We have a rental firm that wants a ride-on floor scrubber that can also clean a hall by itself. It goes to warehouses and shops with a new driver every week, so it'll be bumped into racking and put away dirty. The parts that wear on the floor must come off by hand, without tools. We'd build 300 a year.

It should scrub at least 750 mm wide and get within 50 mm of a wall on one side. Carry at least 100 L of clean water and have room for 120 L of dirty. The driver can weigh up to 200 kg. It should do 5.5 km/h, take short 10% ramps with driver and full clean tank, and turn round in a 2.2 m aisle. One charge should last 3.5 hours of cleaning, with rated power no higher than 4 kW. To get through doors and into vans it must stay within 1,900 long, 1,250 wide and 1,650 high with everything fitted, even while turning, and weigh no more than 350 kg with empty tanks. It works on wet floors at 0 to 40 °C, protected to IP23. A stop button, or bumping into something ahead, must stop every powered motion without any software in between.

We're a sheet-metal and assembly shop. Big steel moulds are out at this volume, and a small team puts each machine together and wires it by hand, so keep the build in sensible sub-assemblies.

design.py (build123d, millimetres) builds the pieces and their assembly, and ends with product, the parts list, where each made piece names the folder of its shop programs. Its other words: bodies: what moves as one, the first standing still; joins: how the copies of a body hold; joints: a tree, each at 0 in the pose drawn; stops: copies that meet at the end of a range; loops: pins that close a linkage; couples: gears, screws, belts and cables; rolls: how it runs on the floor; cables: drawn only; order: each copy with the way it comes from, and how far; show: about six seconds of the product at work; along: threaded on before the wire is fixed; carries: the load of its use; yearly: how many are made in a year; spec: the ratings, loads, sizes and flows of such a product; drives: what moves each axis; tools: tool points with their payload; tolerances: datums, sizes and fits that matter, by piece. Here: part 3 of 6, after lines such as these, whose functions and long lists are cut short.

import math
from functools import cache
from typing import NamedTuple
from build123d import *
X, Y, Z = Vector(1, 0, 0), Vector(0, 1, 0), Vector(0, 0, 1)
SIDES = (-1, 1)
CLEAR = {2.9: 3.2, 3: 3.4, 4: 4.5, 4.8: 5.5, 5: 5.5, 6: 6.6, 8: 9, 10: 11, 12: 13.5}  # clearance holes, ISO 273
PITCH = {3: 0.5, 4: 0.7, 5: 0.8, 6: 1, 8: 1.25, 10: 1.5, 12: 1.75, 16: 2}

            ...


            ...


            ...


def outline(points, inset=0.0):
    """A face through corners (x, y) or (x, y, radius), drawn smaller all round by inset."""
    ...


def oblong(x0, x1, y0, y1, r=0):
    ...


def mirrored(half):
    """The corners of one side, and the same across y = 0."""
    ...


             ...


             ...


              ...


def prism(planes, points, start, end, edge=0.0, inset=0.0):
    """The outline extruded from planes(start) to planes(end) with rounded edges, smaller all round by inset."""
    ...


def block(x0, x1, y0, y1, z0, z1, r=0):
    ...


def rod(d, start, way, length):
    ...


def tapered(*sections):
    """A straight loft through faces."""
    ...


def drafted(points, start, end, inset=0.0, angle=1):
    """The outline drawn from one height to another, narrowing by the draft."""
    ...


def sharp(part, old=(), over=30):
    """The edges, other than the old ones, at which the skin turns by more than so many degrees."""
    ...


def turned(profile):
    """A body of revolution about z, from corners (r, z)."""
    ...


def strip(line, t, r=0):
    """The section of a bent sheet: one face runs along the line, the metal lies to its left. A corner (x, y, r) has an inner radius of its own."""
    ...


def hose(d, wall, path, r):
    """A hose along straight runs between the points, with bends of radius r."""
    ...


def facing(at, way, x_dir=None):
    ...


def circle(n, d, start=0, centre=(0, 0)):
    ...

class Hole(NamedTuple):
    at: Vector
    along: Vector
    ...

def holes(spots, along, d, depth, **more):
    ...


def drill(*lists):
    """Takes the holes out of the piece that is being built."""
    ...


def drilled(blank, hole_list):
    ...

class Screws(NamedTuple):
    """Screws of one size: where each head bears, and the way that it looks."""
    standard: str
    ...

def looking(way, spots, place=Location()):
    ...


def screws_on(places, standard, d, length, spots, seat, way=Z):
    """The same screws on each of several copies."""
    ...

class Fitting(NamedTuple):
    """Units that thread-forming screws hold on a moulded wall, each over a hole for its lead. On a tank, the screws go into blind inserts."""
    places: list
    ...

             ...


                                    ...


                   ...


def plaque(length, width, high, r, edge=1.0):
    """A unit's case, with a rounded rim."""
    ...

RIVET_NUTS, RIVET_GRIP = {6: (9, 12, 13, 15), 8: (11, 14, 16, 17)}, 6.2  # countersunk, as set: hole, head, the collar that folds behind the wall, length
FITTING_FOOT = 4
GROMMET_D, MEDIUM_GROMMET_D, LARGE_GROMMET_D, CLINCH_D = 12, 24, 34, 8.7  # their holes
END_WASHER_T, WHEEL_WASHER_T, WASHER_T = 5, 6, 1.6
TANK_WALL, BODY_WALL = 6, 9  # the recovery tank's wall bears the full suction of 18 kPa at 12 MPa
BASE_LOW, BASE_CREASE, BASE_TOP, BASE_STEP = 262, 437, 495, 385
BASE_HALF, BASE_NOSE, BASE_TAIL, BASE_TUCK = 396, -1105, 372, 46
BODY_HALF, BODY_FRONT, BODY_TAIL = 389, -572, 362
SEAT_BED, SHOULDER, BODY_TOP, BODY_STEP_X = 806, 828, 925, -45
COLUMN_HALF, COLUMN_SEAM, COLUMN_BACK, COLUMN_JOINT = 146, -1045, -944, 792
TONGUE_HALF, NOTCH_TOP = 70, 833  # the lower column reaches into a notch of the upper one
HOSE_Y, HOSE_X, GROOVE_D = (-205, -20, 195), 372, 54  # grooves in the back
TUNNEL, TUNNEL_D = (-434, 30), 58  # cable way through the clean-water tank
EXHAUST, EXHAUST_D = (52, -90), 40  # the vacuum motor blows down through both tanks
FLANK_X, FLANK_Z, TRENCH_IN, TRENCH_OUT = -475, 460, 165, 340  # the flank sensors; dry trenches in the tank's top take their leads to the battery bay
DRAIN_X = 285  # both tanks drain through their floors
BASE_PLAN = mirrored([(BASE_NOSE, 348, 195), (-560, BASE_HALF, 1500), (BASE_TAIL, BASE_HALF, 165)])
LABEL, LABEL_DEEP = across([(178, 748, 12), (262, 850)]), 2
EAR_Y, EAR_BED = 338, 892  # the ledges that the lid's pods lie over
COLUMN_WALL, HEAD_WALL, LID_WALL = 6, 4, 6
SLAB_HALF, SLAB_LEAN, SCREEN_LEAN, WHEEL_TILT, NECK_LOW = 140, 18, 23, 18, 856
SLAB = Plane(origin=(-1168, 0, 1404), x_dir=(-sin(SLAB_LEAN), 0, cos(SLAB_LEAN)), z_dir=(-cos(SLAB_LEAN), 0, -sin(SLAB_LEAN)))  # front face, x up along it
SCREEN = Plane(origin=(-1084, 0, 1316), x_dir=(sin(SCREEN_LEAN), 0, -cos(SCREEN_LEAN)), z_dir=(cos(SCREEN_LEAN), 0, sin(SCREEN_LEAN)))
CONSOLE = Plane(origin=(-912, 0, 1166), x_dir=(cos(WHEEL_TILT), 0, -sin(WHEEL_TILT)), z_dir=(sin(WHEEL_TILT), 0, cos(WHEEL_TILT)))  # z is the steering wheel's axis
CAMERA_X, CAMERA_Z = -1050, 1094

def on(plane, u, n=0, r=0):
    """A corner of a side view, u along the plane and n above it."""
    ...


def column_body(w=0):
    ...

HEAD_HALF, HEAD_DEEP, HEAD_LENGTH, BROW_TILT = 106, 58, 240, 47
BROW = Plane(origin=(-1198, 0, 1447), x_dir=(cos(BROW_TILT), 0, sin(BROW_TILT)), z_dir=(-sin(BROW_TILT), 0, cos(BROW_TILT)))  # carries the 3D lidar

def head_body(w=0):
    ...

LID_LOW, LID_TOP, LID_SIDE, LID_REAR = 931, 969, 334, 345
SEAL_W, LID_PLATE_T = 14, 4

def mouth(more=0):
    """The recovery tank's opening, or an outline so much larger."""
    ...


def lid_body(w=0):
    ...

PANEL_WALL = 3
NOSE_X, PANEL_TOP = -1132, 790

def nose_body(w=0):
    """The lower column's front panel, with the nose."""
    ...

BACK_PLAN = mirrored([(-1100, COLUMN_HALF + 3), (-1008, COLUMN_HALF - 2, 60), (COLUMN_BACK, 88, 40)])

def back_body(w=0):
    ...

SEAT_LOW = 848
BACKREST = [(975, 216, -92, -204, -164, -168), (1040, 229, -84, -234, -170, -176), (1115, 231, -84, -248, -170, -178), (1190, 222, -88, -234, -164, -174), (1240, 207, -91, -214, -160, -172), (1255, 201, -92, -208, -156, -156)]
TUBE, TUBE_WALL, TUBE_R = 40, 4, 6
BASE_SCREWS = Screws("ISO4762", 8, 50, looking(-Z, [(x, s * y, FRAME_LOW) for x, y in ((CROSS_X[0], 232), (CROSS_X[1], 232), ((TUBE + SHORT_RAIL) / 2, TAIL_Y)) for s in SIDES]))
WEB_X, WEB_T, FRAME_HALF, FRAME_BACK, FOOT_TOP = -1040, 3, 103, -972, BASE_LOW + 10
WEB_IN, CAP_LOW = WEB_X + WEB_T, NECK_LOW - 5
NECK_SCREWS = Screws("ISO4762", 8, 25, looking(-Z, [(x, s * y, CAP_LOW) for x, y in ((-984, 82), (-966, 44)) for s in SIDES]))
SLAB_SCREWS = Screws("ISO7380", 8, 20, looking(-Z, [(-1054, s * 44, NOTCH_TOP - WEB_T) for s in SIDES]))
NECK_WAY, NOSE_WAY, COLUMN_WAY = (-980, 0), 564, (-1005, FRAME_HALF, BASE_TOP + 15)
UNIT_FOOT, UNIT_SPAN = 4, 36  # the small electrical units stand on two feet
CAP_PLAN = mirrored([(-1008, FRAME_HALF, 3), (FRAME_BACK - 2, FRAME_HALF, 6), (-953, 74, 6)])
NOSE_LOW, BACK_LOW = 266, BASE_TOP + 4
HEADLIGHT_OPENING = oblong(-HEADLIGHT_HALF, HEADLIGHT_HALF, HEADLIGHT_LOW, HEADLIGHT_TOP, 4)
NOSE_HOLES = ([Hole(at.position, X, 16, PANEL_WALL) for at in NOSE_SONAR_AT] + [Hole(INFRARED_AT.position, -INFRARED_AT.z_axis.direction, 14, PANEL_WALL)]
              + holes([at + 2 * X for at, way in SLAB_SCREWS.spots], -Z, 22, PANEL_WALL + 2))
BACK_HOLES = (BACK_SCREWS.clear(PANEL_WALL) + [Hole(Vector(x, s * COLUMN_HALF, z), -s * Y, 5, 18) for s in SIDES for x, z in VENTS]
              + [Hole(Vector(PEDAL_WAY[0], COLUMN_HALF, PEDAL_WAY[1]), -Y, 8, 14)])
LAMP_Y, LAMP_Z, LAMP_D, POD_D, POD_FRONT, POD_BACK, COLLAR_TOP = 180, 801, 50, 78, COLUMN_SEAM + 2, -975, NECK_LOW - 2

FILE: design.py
LAMP_POD_AT = [Pos(0, 0, LAMP_Z) * Rot(a, 0, 0) for a in (0, 180)]
LAMP_SEAT = facing((POD_FRONT, -LAMP_Y, 0), (-cos(1), -sin(1), 0), (sin(1), -cos(1), 0))  # on the pod's drafted face
LAMP_AT = [at * LAMP_SEAT for at in LAMP_POD_AT]
LAMP_POD_HOLES = holes([LAMP_SEAT.position], -LAMP_SEAT.z_axis.direction, LAMP_D, PANEL_WALL)
COLLAR_HOLES = [Hole(Vector(-1002, s * COLUMN_HALF, LAMP_Z + 8), -s * Y, 8, 20) for s in SIDES]


def make_nose_panel():
    with BuildPart() as p:
        add(nose_body())
        add(nose_body(PANEL_WALL), mode=Mode.SUBTRACT)
        add(block(-1200, COLUMN_SEAM, -200, 200, NOSE_LOW, NOTCH_TOP), mode=Mode.INTERSECT)
        add(prism(front, HEADLIGHT_OPENING, -1200, -1000), mode=Mode.SUBTRACT)
        drill(NOSE_HOLES)
    return p.part


def make_back_panel():
    with BuildPart() as p:
        add(back_body())
        add(back_body(PANEL_WALL), mode=Mode.SUBTRACT)
        add(block(COLUMN_SEAM + 1, -900, -200, 200, BACK_LOW, PANEL_TOP), mode=Mode.INTERSECT)
        drill(BACK_HOLES)
    return p.part


def collar_body(w=0):
    body = drafted(BACK_PLAN, PANEL_TOP, COLLAR_TOP - w, w)
    return body.fillet(6 - w, body.edges().group_by(Axis.Z)[-1])


def collar_gap(): return prism(side, [(-1200, PANEL_TOP), (COLUMN_SEAM + 1, PANEL_TOP), (COLUMN_SEAM + 5, 841), (-1012, 843), (-1008, COLLAR_TOP + 1), (-1200, COLLAR_TOP + 1)], -200, 200)


def collar_blank():
    """It closes the column under the trunk."""
    with BuildPart() as p:
        add(collar_body())
        add([collar_body(PANEL_WALL), prism(flat, outline([(-1100, y, *r) if x < -1000 else (x, y, *r) for x, y, *r in CAP_PLAN], -1), COLLAR_TOP - 4, 900), collar_gap()], mode=Mode.SUBTRACT)
    return p.part


def make_collar(): return drilled(collar_blank(), COLLAR_HOLES)


def lamp_pod_body(w=0):
    root, tip, r = -LAMP_Y + 100, -LAMP_Y - POD_D / 2, POD_D / 2
    draft = lambda y: (y + LAMP_Y) * tan(1)
    with BuildPart() as p:
        add(prism(front, mirrored([(root, r + draft(root)), (tip, r + draft(tip), r - 1)]), -1100, -900, inset=w))
        add(prism(flat, [(POD_FRONT - draft(root), root), (POD_FRONT - draft(-250), -250), (POD_BACK + draft(-250), -250), (POD_BACK + draft(root), root)], -60, 60, inset=w), mode=Mode.INTERSECT)
        fillet([e for e in sharp(p.part) if e.center().X > POD_BACK - 8 and e.center().Y < root - 10], 16 - w)
    return p.part


def lamp_pod_blank():
    with BuildPart() as p:
        add(lamp_pod_body())
        add([lamp_pod_body(PANEL_WALL), prism(flat, BACK_PLAN, -60, 60)], mode=Mode.SUBTRACT)
    return p.part


def make_lamp_pod(): return drilled(lamp_pod_blank(), LAMP_POD_HOLES)


def make_turn_lamp():
    r = LAMP_D / 2
    with BuildPart() as p:
        add(turned([(0, -18), (r - 0.15, -18), (r - 0.15, 0), (r + 5, 0), (r + 5, 27, 3), (0, 27)]))
        add([block(-r - 6, r + 6, y - 0.8, y + 0.8, 26, 28) for y in range(-24, 25, 4)], mode=Mode.SUBTRACT)
    return p.part


def make_headlight():
    """Its lens lies in the opening, its rim behind the panel."""
    with BuildPart() as p:
        add(prism(front, HEADLIGHT_OPENING, -1200, -1098, inset=0.2))
        add(nose_body(1), mode=Mode.INTERSECT)
        with BuildPart() as rim:
            add(prism(front, HEADLIGHT_OPENING, -1194, -1104, inset=-6))
            add(nose_body(PANEL_WALL), mode=Mode.INTERSECT)
        add(rim.part)
    return p.part


def make_nose_sonar(): return turned([(0, -20), (7.9, -20), (7.9, 0), (11, 0), (11, 3, 1.5), (7.5, 3), (7.5, 2.5), (0, 2.5)])


def make_infrared_sensor():
    with BuildPart() as p:
        add([plaque(96, 22, 2, 9), rod(13.8, (0, 0, 0), -Z, 18)])
    return p.part


# ---------------------------------------------------------------- upper column, head and steering wheel

SCREEN_FIT = Fitting([SCREEN.location], corners(77, 114), 30)
CAMERA_FIT = Fitting([facing((CAMERA_X, 0, CAMERA_Z), -X, -Y)], pair(48), 12)
SIM_FIT = Fitting([facing((-1111, -SLAB_HALF, 1321), -Y, (-sin(20), 0, cos(20)))], pair(29), 12)
WHEEL_PLATE_T = 6
WHEEL_PLATE_SCREWS = screws_on([CONSOLE.location], "ISO7380", 6, 20, [(x, s * 56) for x in (-68, 54) for s in SIDES], WHEEL_PLATE_T)
STOP_SPOT = (-52, -92)
STOP_AT = CONSOLE.location * Pos(*STOP_SPOT, WHEEL_PLATE_T)  # on an ear of the wheel plate, where its nut is tightened on the bench
BUTTON_WAY, BRACKET_WAY = (0, 38), (-70, 0)
HEAD_IN, HEAD_BRACKET_T = HEAD_HALF - HEAD_WALL - 0.35, 4
HEAD_BRACKET_SCREWS = screws_on([SLAB.location], "ISO7380", 6, 20, [(u, s * 74) for u in (-172, -42) for s in SIDES], HEAD_BRACKET_T)
HEAD_SCREWS = Screws("ISO7380", 4, 10, [spot for s in SIDES for spot in looking(s * Y, [(u, s * HEAD_HALF, 22) for u in (-154, -2)], SLAB.location)])
SPEAKER_AT, SPEAKER_FOOT = SLAB.location * Pos(-146, 0, HEAD_BRACKET_T), 4.5
SPEAKER_SCREWS = screws_on([SPEAKER_AT], "ISO7380", 4, 8, [(0, s * 46) for s in SIDES], SPEAKER_FOOT)
HEAD_BRACKET_HOLES = HEAD_SCREWS.within(SLAB.location).tapped(HEAD_HALF - HEAD_IN, HEAD_BRACKET_T) + SPEAKER_SCREWS.within(SLAB.location).tapped(SPEAKER_FOOT, HEAD_BRACKET_T)
HEAD_OPENING, HEAD_RIM = oblong(-225, -14, -HEAD_IN - 0.1, HEAD_IN + 0.1, 6), 9
LIDAR_D = 40
CREST_LOW, CREST_TOP = (Vector(x, 0, z) for x, z, r in (on(SLAB, 1, -46), on(BROW, 46)))  # the head's sloping back
ANTENNA_SCREWS = Screws("ISO7380", 4, 10, looking(Y.cross(CREST_TOP - CREST_LOW), [CREST_LOW + 0.55 * (CREST_TOP - CREST_LOW) + s * 58 * Y for s in SIDES]))
HEAD_HOLES = (HEAD_SCREWS.clear(HEAD_WALL) + ANTENNA_SCREWS.clear(HEAD_WALL) + [Hole(BROW.origin, -BROW.z_dir, LIDAR_D, HEAD_WALL)]
              + holes([SLAB.from_local_coords((u, y, HEAD_DEEP + 2)) for u in range(-166, -125, 8) for y in range(-30, 31, 10)], -SLAB.z_dir, 2.5, 12)
              + holes([SLAB.from_local_coords((2 - HEAD_LENGTH, s * 69, 18)) for s in SIDES], SLAB.x_dir, 5, HEAD_WALL + 2))  # drains
# The dry mouldings' threads lie across their moulds' draw: they are rivet nuts
COLUMN_SEATS = NECK_SCREWS.seats(NECK_LOW - CAP_LOW) + SLAB_SCREWS.seats(WEB_T) + WHEEL_PLATE_SCREWS.seats(WHEEL_PLATE_T) + HEAD_BRACKET_SCREWS.seats(HEAD_BRACKET_T)
COLUMN_HOLES = (holes([(*NECK_WAY, NECK_LOW)], Z, LARGE_GROMMET_D + 2, COLUMN_WALL) + [hole for fit in (SCREEN_FIT, CAMERA_FIT, SIM_FIT) for hole in fit.wall_holes(COLUMN_WALL)]
                + [Hole(plane.from_local_coords(at), -plane.z_dir, d, COLUMN_WALL) for plane, at, d in ((CONSOLE, (0, 0), 50), (CONSOLE, STOP_SPOT, 36), (CONSOLE, BUTTON_WAY, GROMMET_D + 2), (SLAB, BRACKET_WAY, MEDIUM_GROMMET_D + 2))]
                + sunk_holes(COLUMN_SEATS, RIVET_NUTS, COLUMN_WALL) + holes([(-894, 0, 1000)], -X, 8, 14))  # the mould's vent


def hollow(body, wall, hole_list, *openings):
    with BuildPart() as p:
        add(body(), clean=False)
        add(body(wall), mode=Mode.SUBTRACT, clean=False)
        if openings:
            add(openings, mode=Mode.SUBTRACT, clean=False)
        drill(hole_list)
    return p.part


def make_upper_column(): return hollow(column_body, COLUMN_WALL, COLUMN_HOLES)
def make_head(): return hollow(head_body, HEAD_WALL, HEAD_HOLES, SLAB.location * prism(flat, HEAD_OPENING, -2, HEAD_RIM))


def make_head_bracket():
    t = HEAD_BRACKET_T
    with BuildPart() as p:
        add(prism(front, strip([(-HEAD_IN, 32), (-HEAD_IN, 0), (HEAD_IN, 0), (HEAD_IN, 32)], t, t), -188, 7))
        add(prism(side, [(-26, -1), (8, -1), (8, 13), (-26, 13, 4)], -110, 110), mode=Mode.SUBTRACT)
        drill(HEAD_BRACKET_SCREWS.within(SLAB.location).clear(t), holes([(*BRACKET_WAY, 0)], Z, MEDIUM_GROMMET_D, t), HEAD_BRACKET_HOLES)
    return p.part


def make_speaker():
    with BuildPart() as p:
        add([block(-10, 10, -54, 54, 0, SPEAKER_FOOT, 6), block(-32, 32, -38, 38, 0, 42, 8)])
        add(Pos(0, 0, 42) * turned([(0, -5), (10, -7), (27, 0), (0, 0)]), mode=Mode.SUBTRACT)
        drill(SPEAKER_SCREWS.within(SPEAKER_AT).clear(SPEAKER_FOOT))
    return p.part


def make_antenna(): return turned([(2, 0), (13, 0), (13, -12, 3), (0, -12), (0, -8), (2, -8)])
def make_lidar(): return turned([(0, -24), (LIDAR_D / 2, -24), (LIDAR_D / 2, 0), (24, 0), (24, 3), (22, 3), (22, 25, 21), (0, 25)])


def make_screen():
    with BuildPart() as p:
        add([plaque(168, 246, 9, 10, 2), rod(29, (0, 0, 0), -Z, 12)])
        add(block(-68, 68, -108, 108, 8.5, 10), mode=Mode.SUBTRACT)
        drill(SCREEN_FIT.own_holes())
    return p.part


def camera(length, width, high, lenses, fit=None):
    with BuildPart() as p:
        add(plaque(length, width, high, width / 2 - 0.5))
        drill(holes([(x, 0, high + 0.5) for x in lenses], -Z, width / 2, 0.5), fit.own_holes() if fit else [])
    return p.part


def make_depth_camera(): return camera(112, 24, 14, (-30, 0, 30), CAMERA_FIT)


def make_sim_holder():
    with BuildPart() as p:
        add([plaque(72, 20, FITTING_FOOT + 1, 3), rod(11.5, (0, 0, 0), -Z, 20)])
        drill(SIM_FIT.own_holes())
    return p.part


def make_stop_button(): return turned([(0, -42), (11, -42), (11, 0), (14.5, 0), (14.5, 5), (9, 8), (9, 15), (15, 18), (15, 28, 5), (0, 28)])


HUMP, NECK_D, YOKE_LOW, YOKE_TOP, RIM_N, SPOKE_TOP, YOKE_BORE, ARMATURE_T = 30, 70, 84, 128, 106, 118, 20, 8
ARMATURE_LOW, YOKE_SEAT = RIM_N - ARMATURE_T / 2, RIM_N + ARMATURE_T / 2
RIM_LINE, RIM_BEND = [(-44, -128), (176, -140), (176, 140), (-44, 128)], 72
CONSOLE_HALF, HUMP_FOOT, HUMP_CROWN = 68, oblong(-68, 54, -56, 56, 36), oblong(-54, 44, -44, 44, 30)
HUMP_LOW, FEEDBACK_FOOT, YOKE_FLATS, YOKE_WASHER_T = WHEEL_PLATE_T + 0.5, 7, 16, 4
BEARING_TUBE_D, DOG_LOW, DOG_TOP, DOG_HALF = 40, 72, 84, 5  # a dog on the shaft meets the tube's cut-away end at 90 degrees each way
CONSOLE_SCREWS = screws_on([CONSOLE.location], "ISO7380", 4, 8, corners(18, 18), HUMP)
FEEDBACK_SCREWS = screws_on([CONSOLE.location], "ISO4762", 6, 12, corners(34, 17), WHEEL_PLATE_T + FEEDBACK_FOOT)
FEEDBACK_HOLES = CONSOLE_SCREWS.within(CONSOLE.location).tapped(3, 7)
WHEEL_PLATE_HOLES = FEEDBACK_SCREWS.within(CONSOLE.location).tapped(FEEDBACK_FOOT, WHEEL_PLATE_T)
YOKE_SCREW = screws_on([CONSOLE.location], "ISO4762", 8, 20, [(0, 0)], YOKE_SEAT + YOKE_WASHER_T)
BUTTONS = [(u, s * y) for s in SIDES for u, y in ((-12, 66), (-12, 92), (10, 79))]
BUTTON_HOLES = holes([(u, y, SPOKE_TOP) for u, y in BUTTONS], -Z, 12, SPOKE_TOP - YOKE_LOW)


def make_wheel_plate():
    """It takes the rider's pull from the feedback motor into the column; the console is only a cover."""
    with BuildPart() as p:
        add(prism(flat, [(66, CONSOLE_HALF, 14), (-80, CONSOLE_HALF, 14), (-80, STOP_SPOT[1] - 21, 20), (-32, STOP_SPOT[1] - 21, 20), (-22, -CONSOLE_HALF, 8), (66, -CONSOLE_HALF, 14)], 0, WHEEL_PLATE_T))
        drill([Hole(Vector(*at, 0), Z, d, WHEEL_PLATE_T) for at, d in (((0, 0), 48.5), (BUTTON_WAY, GROMMET_D), (STOP_SPOT, 22.5))], WHEEL_PLATE_SCREWS.within(CONSOLE.location).clear(WHEEL_PLATE_T), WHEEL_PLATE_HOLES)
    return p.part


def console_hollow(): return tapered(flat(HUMP_LOW) * outline(HUMP_FOOT, 3), flat(HUMP - PANEL_WALL) * outline(HUMP_CROWN, 1.5))

def make_console():
    neck, top = NECK_D / 2, YOKE_LOW - 1
    with BuildPart() as p:
        add([tapered(flat(HUMP_LOW) * outline(HUMP_FOOT), flat(HUMP_LOW + 1.5) * outline(HUMP_FOOT, 0.05), flat(HUMP) * outline(HUMP_CROWN)), turned([(neck - 3.8, HUMP), (neck, HUMP), (neck - 1, top), (neck - 2.8, top)])])
        add(console_hollow(), mode=Mode.SUBTRACT)
        drill(holes([(0, 0, HUMP)], -Z, BEARING_TUBE_D + 1, PANEL_WALL), holes([(0, 27, HUMP)], -Z, 7, PANEL_WALL), CONSOLE_SCREWS.within(CONSOLE.location).clear(PANEL_WALL))
    return p.part


def make_feedback_motor():
    """A steering column as sold: motor, gearing, and a tube with the wheel's own two bearings."""
    r = BEARING_TUBE_D / 2
    with BuildPart() as p:
        add(turned([(0, -50), (24, -50), (24, HUMP - 3), (r, HUMP - 3), (r, DOG_TOP), (0, DOG_TOP)]))
        add([block(-42, 42, -26, 26, WHEEL_PLATE_T, WHEEL_PLATE_T + FEEDBACK_FOOT, 6), block(-23, 23, -23, 23, WHEEL_PLATE_T, HUMP - 3, 4)])
        add([rod(YOKE_BORE, (0, 0, 0), Z, DOG_TOP), block(-DOG_HALF, 30, -30, 30, DOG_LOW, DOG_TOP)], mode=Mode.SUBTRACT)
        drill(FEEDBACK_HOLES, FEEDBACK_SCREWS.within(CONSOLE.location).clear(FEEDBACK_FOOT))
    return p.part


def make_feedback_shaft():
    r, end = YOKE_BORE / 2, YOKE_SEAT - 0.5
    with BuildPart() as p:
        add(turned([(0, 0.1), (r - 0.05, 0.1), (r - 0.05, ARMATURE_LOW - 8), (17, ARMATURE_LOW - 8), (17, ARMATURE_LOW), (r, ARMATURE_LOW), (r, end), (0, end)]))
        add(block(0, BEARING_TUBE_D / 2 - 1, -DOG_HALF, DOG_HALF, DOG_LOW + 1, DOG_TOP - 1))
        add([block(s * YOKE_FLATS / 2, s * 12, -12, 12, ARMATURE_LOW, YOKE_SEAT) for s in SIDES], mode=Mode.SUBTRACT)
        drill(holes([(0, 0, end)], -Z, 8, 18))
    return p.part


def yoke_bore(): return rod(YOKE_BORE + 0.2, (0, 0, ARMATURE_LOW), Z, ARMATURE_T) & block(-YOKE_FLATS / 2 - 0.1, YOKE_FLATS / 2 + 0.1, -12, 12, ARMATURE_LOW, YOKE_SEAT)


def make_yoke_armature():
    """The steel in the foam. Two flats in its bore drive the shaft."""
    rim = [(u, y, RIM_BEND * (u > 0)) for u, y in RIM_LINE]
    with BuildPart() as p:
        add(prism(flat, outline(rim, -8), ARMATURE_LOW, YOKE_SEAT))
        add([prism(flat, outline(rim, 8), ARMATURE_LOW, YOKE_SEAT), block(-60, -27, -150, 150, ARMATURE_LOW, YOKE_SEAT)], mode=Mode.SUBTRACT)
        add(block(-27, 25, -128, 128, ARMATURE_LOW, YOKE_SEAT))
        add(yoke_bore(), mode=Mode.SUBTRACT)
        drill([hole._replace(d=18.5) for hole in BUTTON_HOLES])  # the foam lines them
    return p.part


def yoke_body():
    with BuildPart() as p:
        add(hose(30, 0, [(u, y, RIM_N) for u, y in RIM_LINE], RIM_BEND))
        fillet([e for face in p.faces().filter_by(GeomType.PLANE) for e in face.edges()], 13)
        for plan, levels, edge in ((oblong(-32, 30, -132, 132, 10), (95, SPOKE_TOP), 5), (mirrored([(-50, 48, 20), (64, 40, 24)]), (YOKE_LOW, YOKE_TOP), 9)):
            for z in levels:
                half_pad = drafted(plan, RIM_N, z, angle=8)
                add(half_pad.fillet(edge, [e for e in half_pad.edges() if abs(e.center().Z - z) < 0.01]))
        add([drafted(oblong(-28, 28, -28, 28, 27), YOKE_LOW, ARMATURE_LOW, angle=5), yoke_bore(), turned([(0, YOKE_SEAT), (14.5, YOKE_SEAT), (15, YOKE_TOP - 6), (15, YOKE_TOP), (0, YOKE_TOP)])], mode=Mode.SUBTRACT)
        add([drafted(plan, YOKE_LOW, ARMATURE_LOW, angle=2) for plan in (oblong(-4, 4, -60, 60), *(oblong(-20, 18, s * 58, s * 100, 8) for s in SIDES))], mode=Mode.SUBTRACT)  # wire ways
        drill(BUTTON_HOLES)
    return p.part


def make_yoke():
    with BuildPart() as p:
        add(yoke_body())
        add(make_yoke_armature(), mode=Mode.SUBTRACT)
    return p.part


def make_button(): return turned([(0, -8), (6.2, -8), (6.2, 0), (7.5, 0), (7.5, 1.5), (5, 1.5), (5, 3, 1), (0, 3)])
def make_yoke_plug(): return turned([(0, 1.5), (17, 1.5, 1), (17, 0), (15.4, 0), (15.4, -6), (13.5, -6), (13.5, 0), (0, 0)])


# ---------------------------------------------------------------- footboard and pedal

FOOTBOARD_T, FOOTBOARD_EDGE, PEDAL_BASE_T = 3, 26, 4
BOARD_TOP = BASE_TOP + FOOTBOARD_T
FOOTBOARD_SCREWS = Screws("ISO7380", 6, 12, looking(Z, [(x, s * y, BOARD_TOP) for x, y in ((-602, 312), (-958, 300)) for s in SIDES]))
PEDAL_AT, PEDAL_SLOPE, PEDAL_TRAVEL, PEDAL_FOOT = Pos(-885, 245, BOARD_TOP + 18), 40, 15, -18
PEDAL_SCREWS = screws_on([PEDAL_AT], "ISO7380", 6, 16, [(-50, s * 46) for s in SIDES], PEDAL_FOOT + PEDAL_BASE_T)


def make_footboard():
    with BuildPart() as p:
        add(prism(flat, outline(BASE_PLAN, FOOTBOARD_EDGE), BASE_TOP, BOARD_TOP))
        add([block(BODY_FRONT - 6, 500, -500, 500, 400, 600), block(-1200, COLUMN_BACK + 16, -COLUMN_HALF - 11, COLUMN_HALF + 11, 400, 600, 38)], mode=Mode.SUBTRACT)
        drill(FOOTBOARD_SCREWS.clear(FOOTBOARD_T), PEDAL_SCREWS.clear(FOOTBOARD_T, PEDAL_BASE_T))
    return p.part


def treadle(slope, u0, u1, n0, n1, half):
    """A block u along the treadle from its pivot and n above it."""
    return Rot(0, slope, 0) * block(-u1, -u0, -half, half, n0, n1)


def make_pedal_base():
    with BuildPart() as p:
        add([block(-92, -48, -22, 22, PEDAL_FOOT, 60), block(12, 22, -16, 16, PEDAL_FOOT, 10)])
        add([treadle(PEDAL_SLOPE - PEDAL_TRAVEL, 20, 160, 10, 90, 40), treadle(PEDAL_SLOPE, -40, 0, 10, 40, 40)], mode=Mode.SUBTRACT)
        add([block(-100, 24, -34, 34, PEDAL_FOOT, PEDAL_FOOT + PEDAL_BASE_T, 6), block(-62, -38, -56, 56, PEDAL_FOOT, PEDAL_FOOT + PEDAL_BASE_T, 8), rod(8, (0, -21, 0), Y, 42),
             *(prism(side, [(-14, PEDAL_FOOT), (14, PEDAL_FOOT), (8, 8, 7), (-8, 8, 7)], s * 16.3, s * 21) for s in SIDES)])
        drill(PEDAL_SCREWS.within(PEDAL_AT).clear(PEDAL_BASE_T))
    return p.part


def make_pedal_treadle():
    with BuildPart() as p:
        add([rod(19, (0, -16, 0), Y, 32), treadle(PEDAL_SLOPE, -6, 6, 0, 12, 16), treadle(PEDAL_SLOPE, -20, 142, 10, 16, 36), *(treadle(PEDAL_SLOPE, u, u + 8, 16, 19, 32) for u in range(0, 135, 16))])
        drill(holes([(0, -16, 0)], Y, 8.1, 32))
    return p.part


# ---------------------------------------------------------------- battery bay

TRAY_T, PACK_FRONT, PACK_REAR, PACK_GAP, PACK_W, PACK_H = 4, -400, -170, 16, 160, 255
TRAY_HALF = 193  # 6 clear of the bay's walls at their foot
PAD_T, PAD_GAP = 4, 3.2  # the cover squeezes rubber pads onto the packs
TRAY_TOP = BASE_TOP + TRAY_T
COVER_LOW = TRAY_TOP + PACK_H + PAD_GAP
COVER_TOP = COVER_LOW + TRAY_T
PACK_AT = [Pos((PACK_FRONT + PACK_REAR) / 2, s * (PACK_GAP + PACK_W) / 2, TRAY_TOP) for s in SIDES]
TRAY_SCREWS = Screws("ISO7380", 8, 12, looking(Z, [(x, y, TRAY_TOP) for x, y in ((-488, -2), (-416, 100), (-245, -178), (-245, 178))]))
BOSS_D, BOSS_FLANGE, BOSS_DEEP = 32, 3, 14  # threaded bosses in the clean-water tank's floor
ROD_TOP, RIB_X = 280, 102  # the packs' stacking ribs sit in slots of tray and cover
TIE_RODS = Screws("ROD", 6, ROD_TOP + 10, looking(Z, [(x, 0, BASE_TOP + ROD_TOP) for x in (-360, -210)]))
# What is wet stands on the tray, ahead of the packs, and drains down the tunnel; what is live sits on the cover
PUMP_AT, CANISTER_AT, LEVEL_AT = Pos(-456, 136, TRAY_TOP), Pos(-456, -97, TRAY_TOP), facing((-712, 150, BASE_LOW - BOSS_FLANGE), -Z)
CANISTER_PLAN, CANISTER_H, HOLDER_T = oblong(-46, 46, -80, 80, 18), 255, 2
PAD_AT = [at * Pos(x, 0, PACK_H + PAD_GAP) for at in PACK_AT for x in (-50, 50)]
CONVERTER_AT, FUSE_AT, CONTACTOR_AT, ISOLATOR_AT = (Pos(x, y, COVER_TOP) for x, y in ((-322, 90), (-240, -80), (-334, -80), (-232, 95)))
PUMP_FOOT = 4.5
PUMP_SCREWS = screws_on([PUMP_AT], "ISO7380", 4, 8, pair(UNIT_SPAN), PUMP_FOOT)
UNIT_SCREWS = screws_on([CONVERTER_AT, FUSE_AT, CONTACTOR_AT, ISOLATOR_AT], "ISO7380", 4, 8, pair(UNIT_SPAN), UNIT_FOOT)
TRAY_HOLES = PUMP_SCREWS.tapped(PUMP_FOOT, TRAY_T)
COVER_HOLES = UNIT_SCREWS.tapped(UNIT_FOOT, TRAY_T)


def rib_slots(z): return [at * block(x - 6.5, x + 6.5, -50.5, 50.5, z - 1, z + TRAY_T + 1, 4) for at in PACK_AT for x in (-RIB_X, RIB_X)]


def make_battery_tray():
    with BuildPart() as p:
        add(prism(front, strip([(-TRAY_HALF, 550), (-TRAY_HALF, BASE_TOP), (TRAY_HALF, BASE_TOP), (TRAY_HALF, 550)], TRAY_T, TRAY_T), -450, -184))
        add(block(-503, -157, 10 - TRAY_HALF, TRAY_HALF - 10, BASE_TOP, TRAY_TOP, 24))
        add(rib_slots(-TRAY_T), mode=Mode.SUBTRACT)
        drill(holes([(*TUNNEL, BASE_TOP)], Z, TUNNEL_D + 12, TRAY_T), TRAY_SCREWS.clear(TRAY_T), TIE_RODS.clear(TRAY_T, ROD_TOP - TRAY_T), TRAY_HOLES)
    return p.part


def make_canister_holder():
    """The detergent tank lifts out of it to be filled; it also walls the packs off."""
    x, y = (size + 2 + HOLDER_T for size in CANISTER_PLAN[2][:2])
    with BuildPart() as p:
        add(prism(flat, strip([(-22, -y), (x, -y), (x, y), (-22, y)], HOLDER_T, 3), 0, 200))
    return p.part


def make_battery_cover():
    with BuildPart() as p:
        add(block(PACK_FRONT - 2, PACK_REAR + 2, -170, 170, COVER_LOW, COVER_TOP, 10))
        add(rib_slots(PACK_H + PAD_GAP), mode=Mode.SUBTRACT)
        add(block(PACK_FRONT - 10, PACK_FRONT + 13, 4, 142, COVER_LOW - 1, COVER_TOP + 1, 4), mode=Mode.SUBTRACT)  # keeps the edge off the controllers' power cables
        drill(TIE_RODS.clear(TRAY_T, ROD_TOP + BASE_TOP - COVER_TOP), COVER_HOLES)
    return p.part


def make_battery():
    half = (PACK_REAR - PACK_FRONT) / 2
    with BuildPart() as p:
        add([block(-half, half, -PACK_W / 2, PACK_W / 2, 0, PACK_H, 8), *(block(x - 6, x + 6, -50, 50, -3, PACK_H + 6, 4) for x in (-RIB_X, RIB_X)), block(half, half + 20, -20, 20, 200, 230)])
    return p.part


def make_battery_pad(): return block(-30, 30, -20, 20, -PAD_T, 0, 4)


def make_canister():
    with BuildPart() as p:
        add([prism(flat, CANISTER_PLAN, 0, CANISTER_H, 12), rod(54, (0, 0, CANISTER_H), Z, 22)])
        add([prism(flat, CANISTER_PLAN, 0, CANISTER_H, 12, 1.5), rod(50, (0, 0, CANISTER_H - 2), Z, 30)], mode=Mode.SUBTRACT)
    return p.part


def make_canister_cap(): return turned([(27, 4), (30, 4), (30, 25, 2), (3.1, 25), (3.1, 22), (27, 22)])  # it comes off with the suction tube


def footed(*case, foot=UNIT_FOOT):
    with BuildPart() as p:
        add([block(-UNIT_SPAN - 7, UNIT_SPAN + 7, -9, 9, 0, foot, 6), *case])
        drill(holes([(x, y, 0) for x, y in pair(UNIT_SPAN)], Z, CLEAR[4], foot))
    return p.part


def make_contactor(): return footed(block(-28, 28, -30, 30, 0, 40, 6), *(rod(14, (x, 30, 20), Y, 10) for x in (-14, 14)))
def make_isolator(): return footed(block(-28, 28, -32, 32, 0, 28, 6), rod(44, (0, 0, 28), Z, 5), block(-6, 6, -21, 21, 33, 46, 4))
def make_safety_relay(): return footed(block(-29, 29, -22, 22, 0, 36, 4))
def make_converter(): return footed(block(-29, 29, -60, 60, 0, 24, 4), *(block(x - 1.5, x + 1.5, -56, 56, 24, 34) for x in range(-24, 25, 8)))
def make_fuse_box(): return footed(block(-29, 29, -40, 40, 0, 32, 6))
def make_pump(): return footed(block(-22, 22, -10, 22, 0, 42, 4), rod(32, (0, -10, 21), -Y, 54), *(rod(6, (x, 22, 30), Y, 12) for x in (-12, 12)), foot=PUMP_FOOT)
def make_level_switch(length): return turned([(0, -length), (7, -length), (7, 26 - length), (4, 26 - length), (4, -16), (8, -16), (8, 0), (12, 0), (12, 8), (0, 8)])
def make_tank_boss(d): return turned([(d / 2, BOSS_FLANGE), (22, BOSS_FLANGE), (22, 0), (BOSS_D / 2 - 0.1, 0), (BOSS_D / 2 - 0.1, -BOSS_DEEP), (d / 2, -BOSS_DEEP)])


# ---------------------------------------------------------------- seat and lid

SEAT_ANGLE, LID_ANGLE = 70, 65  # 4 degrees short of the steering wheel, and 2 short of the backrest
KNUCKLE_D, LEAF_T, SEAT_LEAF_T, HIDDEN_LEAF_T, PLATE_T = 14, 3, 5, 2, 5
SEAT_AXIS, LID_AXIS = (BODY_FRONT - 8, SEAT_BED + 7), (BODY_STEP_X - 8, 928)
PLATE_LOW, PLATE_TOP, PLATE_HALF, PLATE_REAR, SLIDE_Y = SEAT_BED + 8, SEAT_BED + 8 + PLATE_T, 212, -106, 150
SEAT_HINGE_AT = [Pos(SEAT_AXIS[0], s * 112, SEAT_AXIS[1]) for s in SIDES]
LID_HINGE_AT = [Pos(LID_AXIS[0], s * 280, LID_AXIS[1]) for s in SIDES]
SEAT_HINGE_SCREWS = screws_on(SEAT_HINGE_AT, "ISO7380", 6, 12, [(35, s * 36) for s in SIDES], -4)
LEAF_SCREWS = screws_on(SEAT_HINGE_AT, "ISO7380", 5, 10, [(35, s * 13) for s in SIDES], 6 + SEAT_LEAF_T)
HIDDEN_LEAF = BODY_TOP - LID_AXIS[1]  # the lid hinge's fixed leaf lies under the lid
LID_HINGE_SCREWS = screws_on(LID_HINGE_AT, "ISO7380", 6, 12, [(43, s * 18) for s in SIDES], HIDDEN_LEAF + HIDDEN_LEAF_T)
LID_SCREWS = Screws("ISO7380", 6, 20, [spot for at in LID_HINGE_AT for spot in looking(-X, [(5, s * 18, 22) for s in SIDES], at)])  # the moving leaf lies on the lid's face
SEAT_SCREWS = Screws("ISO7380", 8, 16, looking(-Z, [(x, s * SLIDE_Y, PLATE_LOW) for x in (-490, -230) for s in SIDES]))
SEAT_PAD_AT = [Pos(PLATE_REAR - 13, y, PLATE_LOW) for y in (-170, -60, 60, 170)]
SEAT_GLIDE_AT = [Pos(-544, y, PLATE_LOW) for y in (-185, -35, 35, 185)]  # hard, so that the rider's weight goes past the hinges
SEAT_PLATE_HOLES, SLIDE_HOLES = LEAF_SCREWS.tapped(SEAT_LEAF_T, PLATE_T), SEAT_SCREWS.tapped(PLATE_T, 14)
# A gas spring holds the seat open with 41 N m, and hardly lifts it when shut; its piston ends the opening, so that nothing prises at the hinges
STAY_L = 285  # length extended, between the eyes' middles
STAY_STROKE = 100  # stroke
STAY_ROD = 8  # rod diameter
STAY_TUBE = 18  # tube diameter
STAY_BODY = 142  # tube length
STAY_PIN = 8.1  # hole in the eye
STAY_EYE = 16  # eye's outer diameter
STAY_T = 10  # eye's thickness
STAY_END = 20  # eye's middle to its shoulder
STAY_PISTON, STAY_BORE = 6, 14  # the piston's length and the bore that it runs in
STAY_ROD_END = STAY_END + 8 + STAY_STROKE  # the piston's face, from the tube's eye, when extended
STAY_LUG_T, STAY_SHOULDER, STAY_Y, STAY_FOOT_Z = 8, 12, 188, 742
STAY_TOP = Vector(-480, STAY_Y, 793)
SEAT_PIVOT = Vector(SEAT_AXIS[0], 0, SEAT_AXIS[1])
STAY_TOP_OPEN = SEAT_PIVOT + (STAY_TOP - SEAT_PIVOT).rotate(Axis.Y, -SEAT_ANGLE)
STAY_FOOT = Vector(STAY_TOP_OPEN.X + math.sqrt(STAY_L ** 2 - (STAY_TOP_OPEN.Z - STAY_FOOT_Z) ** 2), STAY_Y, STAY_FOOT_Z)
STAY_WAY = (STAY_TOP - STAY_FOOT).normalized()
STAY_TUBE_AT, STAY_ROD_AT = facing(STAY_TOP, Y, -STAY_WAY), facing(STAY_FOOT + STAY_L * STAY_WAY, Y, -STAY_WAY)
STAY_PIN_AT = [facing(at + s * Y * STAY_SHOULDER / 2, -s * Y) for s, at in zip(SIDES, (STAY_FOOT, STAY_TOP))]
STAY_POST_HOLES, STAY_LUG_HOLES = (holes([at.position], -at.z_axis.direction, 6, STAY_LUG_T, tap=STAY_LUG_T, pitch=PITCH[6]) for at in STAY_PIN_AT)


def hinge_half(width, leaves, screw_holes, fixed=False, stop=None, angle=0):
    """The fixed half has the outer knuckles, the pin and any stop; the axis is y."""
    ends, middle = [(s * (width / 4 + 0.2), s * width / 2) for s in SIDES], [(-width / 4, width / 4)]
    own, other = (ends, middle) if fixed else (middle, ends)
    with BuildPart() as p:
        add(leaves)
        add([rod(KNUCKLE_D + 4, (0, min(span) - 0.2, 0), Y, abs(span[1] - span[0]) + 0.4) for span in other], mode=Mode.SUBTRACT)
        add([rod(KNUCKLE_D, (0, min(span), 0), Y, abs(span[1] - span[0])) for span in own])
        if fixed:
            add([rod(6, (0, -width / 2, 0), Y, width), *(Rot(0, -angle, 0) * prism(side, stop, *span) for span in ends if stop)])
        drill(screw_holes, [] if fixed else holes([(0, -width / 4, 0)], Y, 6.1, width / 2))
    return p.part


def make_seat_hinge(): return hinge_half(96, block(0, 48, -48, 48, -7, -4), SEAT_HINGE_SCREWS.only(0, 1).within(SEAT_HINGE_AT[0]).clear(LEAF_T), True)
def make_seat_leaf(): return hinge_half(96, [block(0, 48, -24, 24, 6, 6 + SEAT_LEAF_T), block(-4, 6, -24, 24, 0, 6 + SEAT_LEAF_T)], LEAF_SCREWS.only(0, 1).within(SEAT_HINGE_AT[0]).clear(SEAT_LEAF_T))
def make_lid_hinge(): return hinge_half(60, block(0, 52, -30, 30, HIDDEN_LEAF, HIDDEN_LEAF + HIDDEN_LEAF_T), LID_HINGE_SCREWS.only(0, 1).within(LID_HINGE_AT[0]).clear(LEAF_T), True, [(0, 0), (5, 4), (5, 13), (0, 13, 2), (-5, 4)], LID_ANGLE)
def make_lid_leaf(): return hinge_half(60, block(5, 8, -30, 30, 0, 31), LID_SCREWS.only(0, 1).within(LID_HINGE_AT[0]).clear(LEAF_T))


def make_seat_plate():
    with BuildPart() as p:
        add(prism(front, strip([(-PLATE_HALF, SEAT_LOW - 5), (-PLATE_HALF, PLATE_LOW), (PLATE_HALF, PLATE_LOW), (PLATE_HALF, SEAT_LOW - 5)], PLATE_T, PLATE_T), BODY_FRONT + 6, PLATE_REAR))
        add(block(-470, -250, -100, 100, 800, 830, 30), mode=Mode.SUBTRACT)
        drill(SEAT_SCREWS.clear(PLATE_T), SEAT_HINGE_SCREWS.holes(14, -5 - PLATE_T, PLATE_T), SEAT_PLATE_HOLES)
    return p.part


def stay_bracket(eye, z, half, hole_list):
    """From a round head about the eye to a foot at height z."""
    tip, hole = eye.Z + math.copysign(11, eye.Z - z), hole_list[0]
    with BuildPart() as p:
        add(prism(side, [(eye.X - half, z), (eye.X + half, z), (eye.X + 11, tip, 10), (eye.X - 11, tip, 10)], hole.at.Y, hole.at.Y + hole.along.Y * STAY_LUG_T))
        drill(hole_list)
    return p.part


def make_stay_post(): return stay_bracket(STAY_FOOT, TRAY_TOP, 28, STAY_POST_HOLES)
def make_stay_lug(): return stay_bracket(STAY_TOP, PLATE_LOW, 12, STAY_LUG_HOLES)


def stay_eye(x, way):
    with BuildPart() as eye:  # a flat eye at x, its neck pointing along way
        Cylinder(STAY_EYE / 2, STAY_T)
        with Locations((way * (STAY_END - 3) / 2, 0, 0)):
            Box(STAY_END - 3, 0.8 * STAY_EYE, STAY_T)
        with Locations(Location((way * (STAY_END - 1.5), 0, 0), (0, 90, 0))):
            Cylinder(0.45 * STAY_EYE, 3)  # the round shoulder
        Cylinder(STAY_PIN / 2, STAY_T, mode=Mode.SUBTRACT)
    return eye.part.moved(Location((x, 0, 0)))


def make_stay_tube():
    with BuildPart() as tube:
        with Locations(Location((STAY_END, 0, 0), (0, 90, 0))):
            Cylinder(STAY_TUBE / 2, STAY_BODY, align=(Align.CENTER, Align.CENTER, Align.MIN))
        fillet(tube.faces().sort_by(Axis.X)[0].edges(), 0.2 * STAY_TUBE)
        fillet(tube.faces().sort_by(Axis.X)[-1].edges(), 0.1 * STAY_TUBE)
        with Locations(Location((STAY_END + STAY_BODY - 0.6 * STAY_TUBE, 0, 0), (0, 90, 0))):
            Torus(STAY_TUBE / 2 + 0.6, 1.2, mode=Mode.SUBTRACT)  # the groove rolled in to hold the rod's guide
        with Locations(Location((STAY_END + STAY_BODY, 0, 0), (0, 90, 0))):
            Cylinder(STAY_ROD / 2 + 0.1, STAY_BODY - 6, align=(Align.CENTER, Align.CENTER, Align.MAX), mode=Mode.SUBTRACT)
        add(rod(STAY_BORE, (STAY_END + 6, 0, 0), X, STAY_ROD_END + STAY_PISTON - STAY_END - 6), mode=Mode.SUBTRACT)
        add(stay_eye(0, 1))
    return tube.part


def make_stay_rod():
    with BuildPart() as p:
        add([rod(STAY_ROD, (STAY_ROD_END, 0, 0), X, STAY_L - STAY_END - STAY_ROD_END), rod(STAY_BORE - 0.2, (STAY_ROD_END, 0, 0), X, STAY_PISTON)])
        add(stay_eye(STAY_L, -1))
    return p.part


def make_seat_frame():
    """Slides with their lever, and the recliner with its covers and handle."""
    pivot = Vector(-171, 0, 939)
    with BuildPart() as p:
        add([block(-525, -200, s * (SLIDE_Y - 17), s * (SLIDE_Y + 17), PLATE_TOP, SEAT_LOW) for s in SIDES])
        add([block(-525, -200, s * SLIDE_Y + k * 14, s * SLIDE_Y + k * 18, 830, 838) for s in SIDES for k in SIDES], mode=Mode.SUBTRACT)
        add([block(-208, -150, -244, 244, SEAT_LOW - 4, SEAT_LOW + 4), prism(side, oblong(-212, -122, 905, BACKREST[0][0], 20), -226, 226)])
        for s in SIDES:
            add([prism(side, [(-222, SEAT_LOW - 4), (-140, SEAT_LOW - 4, 6), (-130, 930), (-210, 930)], s * 238, s * 244), prism(side, [(-208, 972, 12), (-128, 972, 12), (-132, 896, 30), (-208, 896, 24)], s * 220, s * 256, 5)])
            add(facing(pivot + s * Y * 256, s * Y) * turned([(0, 0), (22, 0), (20, 6), (14, 6), (13, 3), (7, 3), (7, 6), (0, 6)]))
        add([hose(10, 0, [(-515, 140, 837), (-515, 112, 837), (-596, 112, 837), (-626, 112, 884)], 12), prism(side, oblong(-634, -618, 876, 892, 7.5), 56, 124, 4)])
        add(prism(side, [(-176, 926, 6), (-176, 904, 6), (-286, 884, 6), (-286, 898, 6)], 250, 262))
        add([rod(8, at - way * PLATE_T, -way, 14) for at, way in SEAT_SCREWS.spots], mode=Mode.SUBTRACT)
    return p.part


BEACON_X = 105
BEACON_FIT = Fitting([Pos(BEACON_X, 0, LID_TOP)], pair(31), 12)
LID_MID = (LID_LOW + LID_TOP) / 2
REAR_CAMERA_FIT = Fitting([facing((LID_REAR, 0, LID_MID), X, Y)], pair(34), 10)
REAR_LAMP_FIT = Fitting([facing((LID_REAR, s * 150, LID_MID), X, Y) for s in SIDES], pair(44), 10)
POD_IN, POD_LOW, POD_TOP, POD_OUT, POD_TAB, POD_CAMERA_X = EAR_Y + 2, 903, 967, 393, 3.2, 72
POD_FACETS = [((0, -POD_IN, POD_TOP), (0, -1, 30)), ((0, -POD_OUT, 953), (0, -6, 5)), ((0, -POD_OUT, 0), -Y), ((0, -POD_OUT, 945), (0, -42, -17)), ((0, -POD_IN, POD_LOW), (0, -1, -30)),  # a point and the way out
              ((-76, -POD_IN, 0), (-30, -1, 0)), ((-32, -POD_OUT, 0), (-15, -44, 0)), ((-32, -POD_OUT, 953), (-8, -30, 28)), ((168, -POD_IN, 0), (30, -1, 0)), ((168, -POD_IN, 950), (50, -2, -42))]
POD_SCREWS = Screws("TAPPING", 2.9, 13, looking(-Z, [(x, s * 315, LID_LOW - POD_TAB - 0.1) for s in SIDES for x in (-10, 36, 100, 120)]))
POD_CAMERA_AT = [facing((POD_CAMERA_X, s * (POD_OUT - 8.5), POD_LOW + 21), (0, s * 42, -17), X) for s in SIDES]
LID_POD_HOLES = [POD_SCREWS.only(*range(4 * k, 4 * k + 4)).clear(POD_TAB + 1) + holes([at.position], -at.z_axis.direction, 14, PANEL_WALL) for k, at in enumerate(POD_CAMERA_AT)]
LID_WAYS = [(BODY_STEP_X, y, LID_MID) for y in (-120, -96)]  # for the lamps' cable and the cameras'
HATCH_LAND = 26  # the lid's underside is open but for this land, so that its harness can be laid
LID_PLATE_SCREWS = Screws("TAPPING", 4.8, 13, looking(-Z, [(x, y, LID_LOW) for x, y in [(x, y) for x in (18, 287) for y in (-170, 0, 170)] + [(152, s * 277) for s in SIDES]]))
LID_SEATS = LID_SCREWS.seats(LEAF_T)
LID_HOLES = (LID_PLATE_SCREWS.pilot(LID_PLATE_T, LID_WALL) + POD_SCREWS.pilot(POD_TAB + 0.1, LID_WALL) + [hole for fit in (BEACON_FIT, REAR_CAMERA_FIT, REAR_LAMP_FIT) for hole in fit.wall_holes(LID_WALL)]
             + [Hole(Vector(POD_CAMERA_X, s * LID_SIDE, LID_MID), -s * Y, 12, LID_WALL) for s in SIDES] + holes(LID_WAYS, X, 14, LID_WALL) + sunk_holes(LID_SEATS, RIVET_NUTS, LID_WALL))


def make_lid(): return hollow(lid_body, LID_WALL, LID_HOLES, prism(flat, mouth(-HATCH_LAND), LID_LOW, LID_LOW + LID_PLATE_T + LID_WALL + 2))


def make_lid_plate():
    """It lies on the seal and bears the suction, at 60 MPa."""
    with BuildPart() as p:
        add(prism(flat, mouth(SEAL_W), LID_LOW, LID_LOW + LID_PLATE_T))
        drill(LID_PLATE_SCREWS.clear(LID_PLATE_T))
    return p.part


def make_lid_seal():
    """Foam, 8.5 high, with a rib that grips in the mouth. The lid's weight closes it, and the vacuum then squeezes it by 2.5, as drawn."""
    with BuildPart() as p:
        add([prism(flat, mouth(SEAL_W), BODY_TOP, LID_LOW + 2.5), prism(flat, mouth(0.5), BODY_TOP - BODY_WALL, BODY_TOP)])
        add(prism(flat, mouth(-2), 900, 950), mode=Mode.SUBTRACT)
    return p.part


def lid_pod_body(s, w=0):
    """The housing of a side camera, on the left at s = -1."""
    with BuildPart() as p:
        add(block(-100, 200, s * POD_IN, s * 400, 880, 980))
        for at, way in POD_FACETS:
            split(bisect_by=Plane((at[0], -s * at[1], at[2]), z_dir=(Vector(way).X, -s * Vector(way).Y, Vector(way).Z)).offset(-w), keep=Keep.BOTTOM)
    return p.part


def lid_pod_blank(s):
    """Two drafted tabs reach under the lid."""
    tip, root, slope = 307, POD_OUT - 7.5, tan(0.6)
    section = lambda x0, x1, y: side(s * y) * outline(oblong(x0, x1, LID_LOW - POD_TAB - 0.08, LID_LOW - 0.08), (315 - y) * slope)
    with BuildPart() as p:
        add(lid_pod_body(s))
        add(lid_pod_body(s, PANEL_WALL), mode=Mode.SUBTRACT)
        add([tapered(section(x0, x1, tip), section(x0, x1, root)) for x0, x1 in ((-24, 50), (92, 128))])
    return p.part


def make_left_lid_pod(): return drilled(lid_pod_blank(-1), LID_POD_HOLES[0])
def make_right_lid_pod(): return drilled(lid_pod_blank(1), LID_POD_HOLES[1])


def make_side_camera():
    with BuildPart() as p:
        add([camera(94, 25, 2, (-32, 26)), rod(13.7, (0, 0, 0), -Z, 16)])
    return p.part


def make_rear_camera(): return camera(84, 16, 8, (-14, 14), REAR_CAMERA_FIT)


def make_rear_lamp():
    with BuildPart() as p:
        add(plaque(104, 16, 7, 5, 2))
        drill(REAR_LAMP_FIT.own_holes())
    return p.part


def make_beacon():
    with BuildPart() as p:
        add(turned([(0, 0), (38, 0), (38, 10, 3), (25, 14), (24, 56, 23), (0, 56)]))
        drill(BEACON_FIT.own_holes())
    return p.part


# ---------------------------------------------------------------- water and vacuum

HOSE_D, HOSE_BEND, HOSE_MID, INLET_Z, HOOK_TOP, HOOK_T = 44, 25, HOSE_X + 2, 850, 790, 4
CLEAN_Y, DIRTY_Y, SUCTION_Y = HOSE_Y
SUCTION_END = 245
DRAIN_CAP_AT = [facing((HOSE_MID, CLEAN_Y, HOOK_TOP + 24), Z), facing((392, -135, INLET_Z + 12), -Y)]
GROOVE_FLOOR, BARB = HOSE_X - GROOVE_D / 2, 30
STAND_OFF = HOSE_MID - GROOVE_FLOOR
ELBOW_AT = [facing((GROOVE_FLOOR, SUCTION_Y, INLET_Z), X, -Z), facing((DRAIN_X, DIRTY_Y, BASE_STEP), -Z, X), facing((DRAIN_X, CLEAN_Y, BASE_LOW), -Z, X)]  # z outward, x along the barb
CLAMP_AT = [at * facing((STAND_OFF + BARB / 2, 0, STAND_OFF), X, way) for at, way in zip(ELBOW_AT, (Z, -Y, -Y))]
HOSE_CLIP_AT, CLIP_BACK = Pos(HOSE_MID, DIRTY_Y, 760), 25.5
CLIP_SCREW = Screws("ISO7380", 6, 12, looking(X, [(-CLIP_BACK, 0, 0)], HOSE_CLIP_AT))
HOOK_SCREWS = Screws("ISO7380", 6, 12, looking(X, [(BODY_TAIL + HOOK_T, y, HOOK_TOP - 24) for y in (-148, -116)]))
VALVE_AT = Pos(-700, -240, BASE_LOW - BOSS_FLANGE)
BOSS_AT = [facing(at.position + Z * BOSS_FLANGE, -Z) for at in (VALVE_AT, LEVEL_AT)]
FLANK_FIT = Fitting([facing((FLANK_X, s * BASE_HALF, FLANK_Z), s * Y, X) for s in SIDES], pair(34), 16, True)
SOCKET_FIT = Fitting([Plane((BODY_FRONT + LABEL_DEEP, 0, 771), -Y, -X).location], pair(22), 24, True)
SLEEVE_D, SLEEVE_WALL, SLEEVE_L = 30, 2.5, 53  # a welded tube keeps the charging socket dry on its way through the tank
FLANK_SLEEVE_D, FLANK_SLEEVE_L = 20, BASE_HALF - TRENCH_OUT + 10  # and one each flank sensor's lead
STEP_IN, SHELF_T, VACUUM_TOP, LEAD_Z, POT_D, POT_H, POT_WALL = BODY_STEP_X + BODY_WALL + 0.1, 3, 900, 866, 200, 190, 6
GASKET_T, GASKET_GAP, FULL_LEVEL = 3, 2.4, 760  # the recovery tank holds 140 L at this level
VACUUM_AT, FULL_AT = Pos(85, EXHAUST[1], VACUUM_TOP - SHELF_T - GASKET_GAP), Pos(20, 88, VACUUM_TOP)
VACUUM_WAY, FULL_WAY = (-140, LEAD_Z), (20, LEAD_Z)
POT_WAY = Rot(0, 0, 25) * facing((-POT_D / 2, 0, LEAD_Z - VACUUM_AT.position.Z), -X)
POT_FLOOR = VACUUM_AT.position.Z - POT_H + POT_WALL
EXHAUST_LOW, EXHAUST_WALL, EXHAUST_SEAL_D = BASE_TOP - 40, 3, 48  # its lower end pilots the recovery tank
SHELF_SCREWS = Screws("ISO7380", 6, 20, looking(-X, [(BODY_STEP_X - WASHER_T, y, 884) for y in (-175, -45, 85)]))
VACUUM_SCREWS = screws_on([VACUUM_AT], "ISO7380", 6, 12, circle(3, 110, 90), SHELF_T + GASKET_GAP)
POT_SCREWS = screws_on([VACUUM_AT], "TAPPING", 2.9, 13, circle(4, 166, 45), SHELF_T + GASKET_GAP)
VACUUM_HOLES = VACUUM_SCREWS.within(VACUUM_AT).tapped(SHELF_T + GASKET_GAP, 9)
# The air comes up past a caged ball, which water or foam lifts onto its seat, and crosses to the motor under a hood
FLOAT_Y, FLOAT_D, FLOAT_SEAT_D, FLOAT_REST_D, CAGE_NECK, CAGE_DEEP, CAGE_FOOT = 142, 60, 44, 24, 6, 97, 3.2
FLOAT_AT, HOOD_AT = VACUUM_AT * Pos(0, FLOAT_Y, GASKET_GAP), VACUUM_AT * Pos(0, 0, SHELF_T + 2 * GASKET_GAP)
BALL_DOWN, BALL_UP = (z + s * math.sqrt(FLOAT_D ** 2 - d ** 2) / 2 for z, s, d in ((-CAGE_DEEP, 1, FLOAT_REST_D), (-CAGE_NECK, -1, FLOAT_SEAT_D)))
HOOD_PLAN, HOOD_FLANGE, HOOD_H = oblong(-32, 32, -32, FLOAT_Y + 32, 30), oblong(-41, 41, -54, FLOAT_Y + 54, 8), 23
HOOD_SCREWS = screws_on([HOOD_AT], "ISO7380", 4, 8, [(s * 32, y) for y in (-45, FLOAT_Y + 45) for s in SIDES], PANEL_WALL)
CAGE_SCREWS = screws_on([FLOAT_AT], "ISO7380", 4, 6, pair(46), -CAGE_FOOT, -Z)
SHELF_HOLES = SHELF_SCREWS.holes(CLINCH_D, WASHER_T + STEP_IN - BODY_STEP_X, SHELF_T) + HOOD_SCREWS.tapped(PANEL_WALL + GASKET_GAP, SHELF_T) + CAGE_SCREWS.tapped(CAGE_FOOT, SHELF_T)
SHELF_NUT_AT = [facing((STEP_IN + SHELF_T, at.Y, at.Z), X) for at, way in SHELF_SCREWS.spots]
POT_MOUTH = 150
POT_HOLES = (POT_SCREWS.within(VACUUM_AT).pilot(SHELF_T + GASKET_GAP, POT_WALL) + [Hole(POT_WAY.position, -POT_WAY.z_axis.direction, GROMMET_D, POT_WALL)]
             + holes([(EXHAUST[0] - VACUUM_AT.position.X, 0, -POT_H)], Z, EXHAUST_SEAL_D, POT_WALL))
BASE_SEATS = BASE_SCREWS.seats(TUBE) + TRAY_SCREWS.seats(TRAY_T) + FOOTBOARD_SCREWS.seats(FOOTBOARD_T) + PEDAL_SCREWS.seats(FOOTBOARD_T + PEDAL_BASE_T) + TIE_RODS.seats(ROD_TOP) + FLANK_FIT.screws.seats(FITTING_FOOT)
